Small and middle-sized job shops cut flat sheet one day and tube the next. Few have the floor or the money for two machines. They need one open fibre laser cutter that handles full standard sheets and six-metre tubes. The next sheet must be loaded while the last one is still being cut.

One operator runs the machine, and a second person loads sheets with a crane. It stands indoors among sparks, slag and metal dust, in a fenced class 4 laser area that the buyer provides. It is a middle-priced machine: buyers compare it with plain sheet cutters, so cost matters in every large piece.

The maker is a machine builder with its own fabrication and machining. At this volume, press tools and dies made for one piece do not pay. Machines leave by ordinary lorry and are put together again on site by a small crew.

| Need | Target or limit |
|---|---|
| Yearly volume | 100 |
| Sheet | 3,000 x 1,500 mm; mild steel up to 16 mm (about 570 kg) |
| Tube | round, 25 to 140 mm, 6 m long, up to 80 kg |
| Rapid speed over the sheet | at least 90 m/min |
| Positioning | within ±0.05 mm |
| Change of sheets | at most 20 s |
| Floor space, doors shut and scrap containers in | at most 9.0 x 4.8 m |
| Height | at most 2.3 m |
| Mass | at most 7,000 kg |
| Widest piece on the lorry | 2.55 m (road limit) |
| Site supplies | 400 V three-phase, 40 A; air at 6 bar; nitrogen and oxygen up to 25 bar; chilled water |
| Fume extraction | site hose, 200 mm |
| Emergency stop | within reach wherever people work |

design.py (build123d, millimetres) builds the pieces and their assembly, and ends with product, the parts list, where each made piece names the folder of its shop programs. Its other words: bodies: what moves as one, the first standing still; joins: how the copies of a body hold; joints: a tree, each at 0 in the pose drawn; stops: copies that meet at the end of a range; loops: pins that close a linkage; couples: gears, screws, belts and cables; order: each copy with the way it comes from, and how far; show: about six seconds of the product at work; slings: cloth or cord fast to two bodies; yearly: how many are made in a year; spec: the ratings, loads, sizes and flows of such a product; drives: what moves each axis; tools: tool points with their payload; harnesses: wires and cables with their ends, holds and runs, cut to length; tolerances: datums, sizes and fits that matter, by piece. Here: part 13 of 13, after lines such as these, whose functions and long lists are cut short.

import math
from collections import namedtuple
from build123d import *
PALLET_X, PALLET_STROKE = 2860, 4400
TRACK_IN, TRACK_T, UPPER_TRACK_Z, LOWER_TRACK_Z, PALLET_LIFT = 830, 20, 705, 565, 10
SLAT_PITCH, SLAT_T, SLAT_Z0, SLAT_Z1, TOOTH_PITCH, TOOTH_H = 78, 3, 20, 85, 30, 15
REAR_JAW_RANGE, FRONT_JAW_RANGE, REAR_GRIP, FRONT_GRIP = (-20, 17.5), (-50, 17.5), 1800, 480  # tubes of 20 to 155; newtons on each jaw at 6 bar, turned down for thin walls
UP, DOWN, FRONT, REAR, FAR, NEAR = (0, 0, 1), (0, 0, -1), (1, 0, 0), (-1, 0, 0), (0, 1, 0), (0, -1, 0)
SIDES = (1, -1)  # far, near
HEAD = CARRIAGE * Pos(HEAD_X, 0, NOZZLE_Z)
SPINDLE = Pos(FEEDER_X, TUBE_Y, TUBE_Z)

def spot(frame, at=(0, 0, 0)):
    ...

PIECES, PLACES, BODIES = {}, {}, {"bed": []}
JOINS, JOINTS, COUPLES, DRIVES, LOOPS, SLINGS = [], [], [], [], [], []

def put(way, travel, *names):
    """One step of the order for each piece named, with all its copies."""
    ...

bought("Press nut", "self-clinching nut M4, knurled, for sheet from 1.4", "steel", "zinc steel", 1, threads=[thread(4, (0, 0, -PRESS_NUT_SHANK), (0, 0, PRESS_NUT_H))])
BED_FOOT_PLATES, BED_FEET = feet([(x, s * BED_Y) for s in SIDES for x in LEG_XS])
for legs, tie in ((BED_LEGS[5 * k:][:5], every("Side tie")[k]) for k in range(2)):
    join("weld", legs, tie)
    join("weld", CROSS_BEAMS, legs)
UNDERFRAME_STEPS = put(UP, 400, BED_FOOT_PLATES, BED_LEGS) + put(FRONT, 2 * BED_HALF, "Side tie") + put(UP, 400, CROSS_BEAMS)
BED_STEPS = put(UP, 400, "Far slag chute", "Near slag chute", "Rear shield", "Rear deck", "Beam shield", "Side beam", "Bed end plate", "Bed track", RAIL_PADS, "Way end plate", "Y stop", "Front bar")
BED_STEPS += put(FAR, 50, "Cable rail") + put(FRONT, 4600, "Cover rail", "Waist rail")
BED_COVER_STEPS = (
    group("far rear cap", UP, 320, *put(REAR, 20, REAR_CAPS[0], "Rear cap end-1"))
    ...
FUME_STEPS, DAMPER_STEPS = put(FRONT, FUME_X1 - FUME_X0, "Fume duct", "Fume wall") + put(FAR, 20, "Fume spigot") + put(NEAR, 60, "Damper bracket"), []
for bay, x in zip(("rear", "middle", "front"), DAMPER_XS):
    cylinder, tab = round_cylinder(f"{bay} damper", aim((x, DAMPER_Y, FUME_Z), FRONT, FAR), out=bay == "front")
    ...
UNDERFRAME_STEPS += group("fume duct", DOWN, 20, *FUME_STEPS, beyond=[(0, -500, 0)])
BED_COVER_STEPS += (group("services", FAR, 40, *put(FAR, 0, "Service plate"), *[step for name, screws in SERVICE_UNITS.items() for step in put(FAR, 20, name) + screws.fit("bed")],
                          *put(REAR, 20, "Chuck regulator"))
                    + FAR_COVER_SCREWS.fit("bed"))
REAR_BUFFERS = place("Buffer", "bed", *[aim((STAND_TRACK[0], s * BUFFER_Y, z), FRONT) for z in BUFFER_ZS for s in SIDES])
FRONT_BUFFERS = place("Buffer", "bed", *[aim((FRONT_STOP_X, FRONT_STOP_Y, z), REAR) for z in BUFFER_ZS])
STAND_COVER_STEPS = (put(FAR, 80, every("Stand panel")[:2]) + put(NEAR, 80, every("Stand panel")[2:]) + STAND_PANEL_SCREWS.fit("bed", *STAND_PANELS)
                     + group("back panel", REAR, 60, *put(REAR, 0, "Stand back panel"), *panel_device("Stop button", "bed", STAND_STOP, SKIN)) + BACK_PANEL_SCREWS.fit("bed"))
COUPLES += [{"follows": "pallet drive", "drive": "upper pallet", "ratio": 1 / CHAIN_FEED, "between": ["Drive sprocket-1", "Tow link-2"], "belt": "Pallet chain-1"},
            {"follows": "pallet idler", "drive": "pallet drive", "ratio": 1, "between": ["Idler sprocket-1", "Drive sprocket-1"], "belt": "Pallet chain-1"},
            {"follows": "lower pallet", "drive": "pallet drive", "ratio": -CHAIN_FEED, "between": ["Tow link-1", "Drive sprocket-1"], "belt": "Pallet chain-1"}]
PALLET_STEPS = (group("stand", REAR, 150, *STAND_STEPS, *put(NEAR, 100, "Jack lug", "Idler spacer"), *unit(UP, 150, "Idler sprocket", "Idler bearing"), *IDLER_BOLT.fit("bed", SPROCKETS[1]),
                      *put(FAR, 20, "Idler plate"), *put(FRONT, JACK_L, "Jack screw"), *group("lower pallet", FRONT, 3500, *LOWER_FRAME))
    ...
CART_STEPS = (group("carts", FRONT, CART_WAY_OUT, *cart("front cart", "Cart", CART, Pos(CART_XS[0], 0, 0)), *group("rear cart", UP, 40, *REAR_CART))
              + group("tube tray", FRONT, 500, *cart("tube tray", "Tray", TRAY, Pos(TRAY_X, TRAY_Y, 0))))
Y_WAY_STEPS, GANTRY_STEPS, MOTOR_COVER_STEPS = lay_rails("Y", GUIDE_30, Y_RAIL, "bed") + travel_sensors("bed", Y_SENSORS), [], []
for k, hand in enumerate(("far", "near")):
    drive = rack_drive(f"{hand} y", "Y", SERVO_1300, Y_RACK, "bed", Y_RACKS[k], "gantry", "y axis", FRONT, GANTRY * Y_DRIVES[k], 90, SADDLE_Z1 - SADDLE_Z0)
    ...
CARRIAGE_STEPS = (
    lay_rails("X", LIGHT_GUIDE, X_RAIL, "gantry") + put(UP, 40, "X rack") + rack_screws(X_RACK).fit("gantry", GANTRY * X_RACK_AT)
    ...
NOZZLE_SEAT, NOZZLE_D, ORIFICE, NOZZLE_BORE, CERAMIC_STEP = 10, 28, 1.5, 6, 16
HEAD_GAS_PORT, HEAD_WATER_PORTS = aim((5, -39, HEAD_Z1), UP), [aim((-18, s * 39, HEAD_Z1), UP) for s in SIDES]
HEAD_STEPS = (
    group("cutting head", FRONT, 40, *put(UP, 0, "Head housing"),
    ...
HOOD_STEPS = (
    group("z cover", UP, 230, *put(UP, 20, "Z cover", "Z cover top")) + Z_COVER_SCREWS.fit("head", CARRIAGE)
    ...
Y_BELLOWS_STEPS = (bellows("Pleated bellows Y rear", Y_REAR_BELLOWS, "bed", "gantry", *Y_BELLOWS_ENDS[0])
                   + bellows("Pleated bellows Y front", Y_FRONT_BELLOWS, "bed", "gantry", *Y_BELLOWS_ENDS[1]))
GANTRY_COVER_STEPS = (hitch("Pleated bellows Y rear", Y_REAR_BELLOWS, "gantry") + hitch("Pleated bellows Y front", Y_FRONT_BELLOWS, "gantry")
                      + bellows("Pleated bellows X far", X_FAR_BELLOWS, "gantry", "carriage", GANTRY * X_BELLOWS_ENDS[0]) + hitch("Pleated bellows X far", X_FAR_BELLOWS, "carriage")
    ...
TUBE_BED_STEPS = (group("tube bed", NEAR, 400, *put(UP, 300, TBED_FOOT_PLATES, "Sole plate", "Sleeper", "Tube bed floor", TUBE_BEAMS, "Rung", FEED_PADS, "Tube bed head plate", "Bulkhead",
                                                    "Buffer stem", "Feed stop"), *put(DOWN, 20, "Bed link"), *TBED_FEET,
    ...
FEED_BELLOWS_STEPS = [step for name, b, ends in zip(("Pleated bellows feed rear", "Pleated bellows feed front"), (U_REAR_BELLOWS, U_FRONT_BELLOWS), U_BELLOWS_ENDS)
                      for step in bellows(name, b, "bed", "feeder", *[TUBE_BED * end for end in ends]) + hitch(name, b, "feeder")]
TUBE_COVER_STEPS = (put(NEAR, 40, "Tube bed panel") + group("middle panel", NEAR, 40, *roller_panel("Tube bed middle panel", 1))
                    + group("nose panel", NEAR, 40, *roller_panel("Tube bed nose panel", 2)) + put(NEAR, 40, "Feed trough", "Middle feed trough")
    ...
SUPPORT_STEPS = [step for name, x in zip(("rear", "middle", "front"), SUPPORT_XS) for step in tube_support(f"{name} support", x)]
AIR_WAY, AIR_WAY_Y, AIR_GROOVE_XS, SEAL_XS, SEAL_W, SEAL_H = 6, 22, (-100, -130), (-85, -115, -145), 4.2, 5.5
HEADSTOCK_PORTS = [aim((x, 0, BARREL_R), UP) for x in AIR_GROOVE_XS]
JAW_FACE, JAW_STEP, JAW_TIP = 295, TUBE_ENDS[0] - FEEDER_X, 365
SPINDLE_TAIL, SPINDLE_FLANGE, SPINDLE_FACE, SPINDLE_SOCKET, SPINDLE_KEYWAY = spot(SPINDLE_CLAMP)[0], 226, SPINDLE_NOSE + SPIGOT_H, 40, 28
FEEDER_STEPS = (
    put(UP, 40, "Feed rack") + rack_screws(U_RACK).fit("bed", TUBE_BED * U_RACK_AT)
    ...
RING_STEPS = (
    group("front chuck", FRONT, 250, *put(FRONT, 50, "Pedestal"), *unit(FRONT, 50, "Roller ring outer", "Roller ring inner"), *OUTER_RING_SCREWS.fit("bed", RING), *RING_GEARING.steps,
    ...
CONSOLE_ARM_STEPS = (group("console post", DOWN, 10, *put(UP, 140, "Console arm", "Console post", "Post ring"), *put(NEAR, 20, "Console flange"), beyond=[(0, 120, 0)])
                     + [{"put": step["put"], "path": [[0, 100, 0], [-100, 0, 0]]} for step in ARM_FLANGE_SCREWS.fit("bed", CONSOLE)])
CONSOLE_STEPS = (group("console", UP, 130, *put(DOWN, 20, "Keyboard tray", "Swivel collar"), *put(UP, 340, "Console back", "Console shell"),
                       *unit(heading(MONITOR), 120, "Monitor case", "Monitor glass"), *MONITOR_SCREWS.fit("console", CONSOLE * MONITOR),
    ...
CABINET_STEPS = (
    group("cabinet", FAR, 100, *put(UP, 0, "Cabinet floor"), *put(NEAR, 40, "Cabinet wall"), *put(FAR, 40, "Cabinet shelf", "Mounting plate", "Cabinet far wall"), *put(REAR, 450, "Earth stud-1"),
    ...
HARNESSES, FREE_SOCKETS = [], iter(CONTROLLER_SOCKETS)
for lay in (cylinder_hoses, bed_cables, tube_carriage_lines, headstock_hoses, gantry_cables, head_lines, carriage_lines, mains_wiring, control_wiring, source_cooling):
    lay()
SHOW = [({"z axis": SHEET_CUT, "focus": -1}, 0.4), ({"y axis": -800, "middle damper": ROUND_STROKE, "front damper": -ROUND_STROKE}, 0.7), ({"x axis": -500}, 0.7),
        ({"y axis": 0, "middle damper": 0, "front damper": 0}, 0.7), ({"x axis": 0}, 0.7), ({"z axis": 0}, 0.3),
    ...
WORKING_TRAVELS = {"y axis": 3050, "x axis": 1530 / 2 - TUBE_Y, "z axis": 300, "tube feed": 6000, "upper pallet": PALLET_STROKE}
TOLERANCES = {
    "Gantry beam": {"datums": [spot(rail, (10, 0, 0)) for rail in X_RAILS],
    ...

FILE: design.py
# Supplies: 400 V three-phase, 40 A, from the isolator; 230 V, 10 A, from one phase; 24 V, 20 A, from the power supply; air at 6 bar; gas at 25 bar; water from a chiller.
# 400 V, by the Mains wiring: laser source, 14 A; two servo drives and the inverter, 9 A. 230 V: the third servo drive, 10 A; the power supply, 2.3 A.
# Servo drive 400-1: both Y motors (Gantry cables). Servo drive 400-2: X (Gantry cables), tube feed (Tube carriage lines). Inverter: pallet motor, brake and encoder (Bed cables).
# Servo drive 230: Z and its brake (Gantry cables), rear chuck (Tube carriage lines), front chuck (Bed cables).
# 24 V, by the Control wiring: controller, safety relay with the stop buttons of console and door and both contactors, fan, panel computer, beacon.
# Safety relay: also the stop buttons on the pallet stand (Bed cables) and the tube carriage (Tube carriage lines).
# Controller: the bed's sensors, cylinder switches, valves and oil pump (Bed cables); chuck valve and its button (Tube carriage lines); height and focus (Head lines);
# carriage board (Gantry cables), and from it the X and Z limits and the gas valves (Carriage lines).
# Earth, from the mains terminals: to the studs on the mounting plate, the bed and the rear door (Mains wiring), and on the front door (Control wiring).
product = {
    "name": "Fibre laser cutter for sheet and tube",
    "yearly": 100,
    "pieces": PIECES,
    "bodies": BODIES,
    "joins": JOINS,
    "joints": JOINTS,
    "stops": [{"joint": "upper pallet", "at": 0, "between": ["Pallet end-3", FRONT_BUFFERS[1]]},
              {"joint": "upper pallet", "at": -PALLET_STROKE, "between": ["Pallet end-4", REAR_BUFFERS[2]]}],
    "loops": LOOPS,
    "slings": SLINGS,
    "harnesses": HARNESSES,
    "couples": COUPLES,
    "drives": DRIVES,
    "tolerances": TOLERANCES,
    "tools": [{"on": "Nozzle-1", "at": spot(HEAD), "payload_kg": 0},
              {"on": "Pallet bar-5", "at": [PALLET_X, 0, UPPER_TRACK_Z + PALLET_LIFT + SLAT_Z1], "payload_kg": 750},  # the sheet lies on all the slats
              {"on": "Rear chuck body-1", "at": spot(SPINDLE, (JAW_TIP, 0, 0)), "payload_kg": 100}],
    "order": (UNDERFRAME_STEPS + BED_STEPS + BED_FEET + CONSOLE_ARM_STEPS + DAMPER_STEPS + PALLET_STEPS + Y_WAY_STEPS + Y_BELLOWS_STEPS + STAND_COVER_STEPS + BED_COVER_STEPS
              + TUBE_BED_STEPS + SUPPORT_STEPS + FEEDER_STEPS + FEED_BELLOWS_STEPS + RING_STEPS + TUBE_COVER_STEPS
              + GANTRY_STEPS + CARRIAGE_STEPS + HEAD_STEPS + HOOD_STEPS + GANTRY_COVER_STEPS
              + CONSOLE_STEPS + CABINET_STEPS + CART_STEPS + put(FRONT, 2700, "Tube")),
    "show": [{"move": move, "seconds": seconds} for move, seconds in SHOW],
    "spec": {"size": [8160, 4300, 2035],
             "grams": 5800000,
             "volts": 400, "watts": 17000,
             "work": [{"drive": name, "by": "motor", "out": name, "travel": stroke} for name, stroke in WORKING_TRAVELS.items()]
             + [{"drive": jaw, "by": "fluid", "out": jaw, "travel": high - low, "newtons": grip}
                for jaw, (low, high), grip in (("rear chuck jaw 1", REAR_JAW_RANGE, REAR_GRIP), ("front chuck jaw 1", FRONT_JAW_RANGE, FRONT_GRIP))],
             "loads": [{"on": "Pallet bar-5", "newtons": 2500, "way": list(DOWN)}, {"on": "Rear chuck body-1", "newtons": 1000, "way": list(DOWN)},  # a third of the heaviest sheet; a tube
                       {"in": "Head housing-1", "bar": 25}, {"in": "Gas manifold-1", "bar": 25}],
             "flows": [{"of": "air", "bar": 6, "in": spot(SPINDLE * port, (0, 0, -12)), "out": spot(SPINDLE, (SPINDLE_FACE + 20, s * AIR_WAY_Y, 0)), "bore": 3}
                       for s, port in zip(SIDES, HEADSTOCK_PORTS)]
             + [{"of": "nitrogen", "bar": 25, "in": spot(HEAD * HEAD_GAS_PORT, (0, 0, -12)), "out": spot(HEAD, (0, 0, 1)), "bore": ORIFICE - 0.1},
                {"of": "water", "bar": 4, **{mouth: spot(HEAD * port, (0, 0, -12)) for mouth, port in zip(("in", "out"), HEAD_WATER_PORTS)}, "bore": 4}],
             "mates": [["Far rail pad-1", "rail bed 30"], ["Mesh plate-1", "planetary square 115 mount"], ["Z motor mount-1", "servo 60 input"], ["Console shell-1", "22 hole"]]},
}
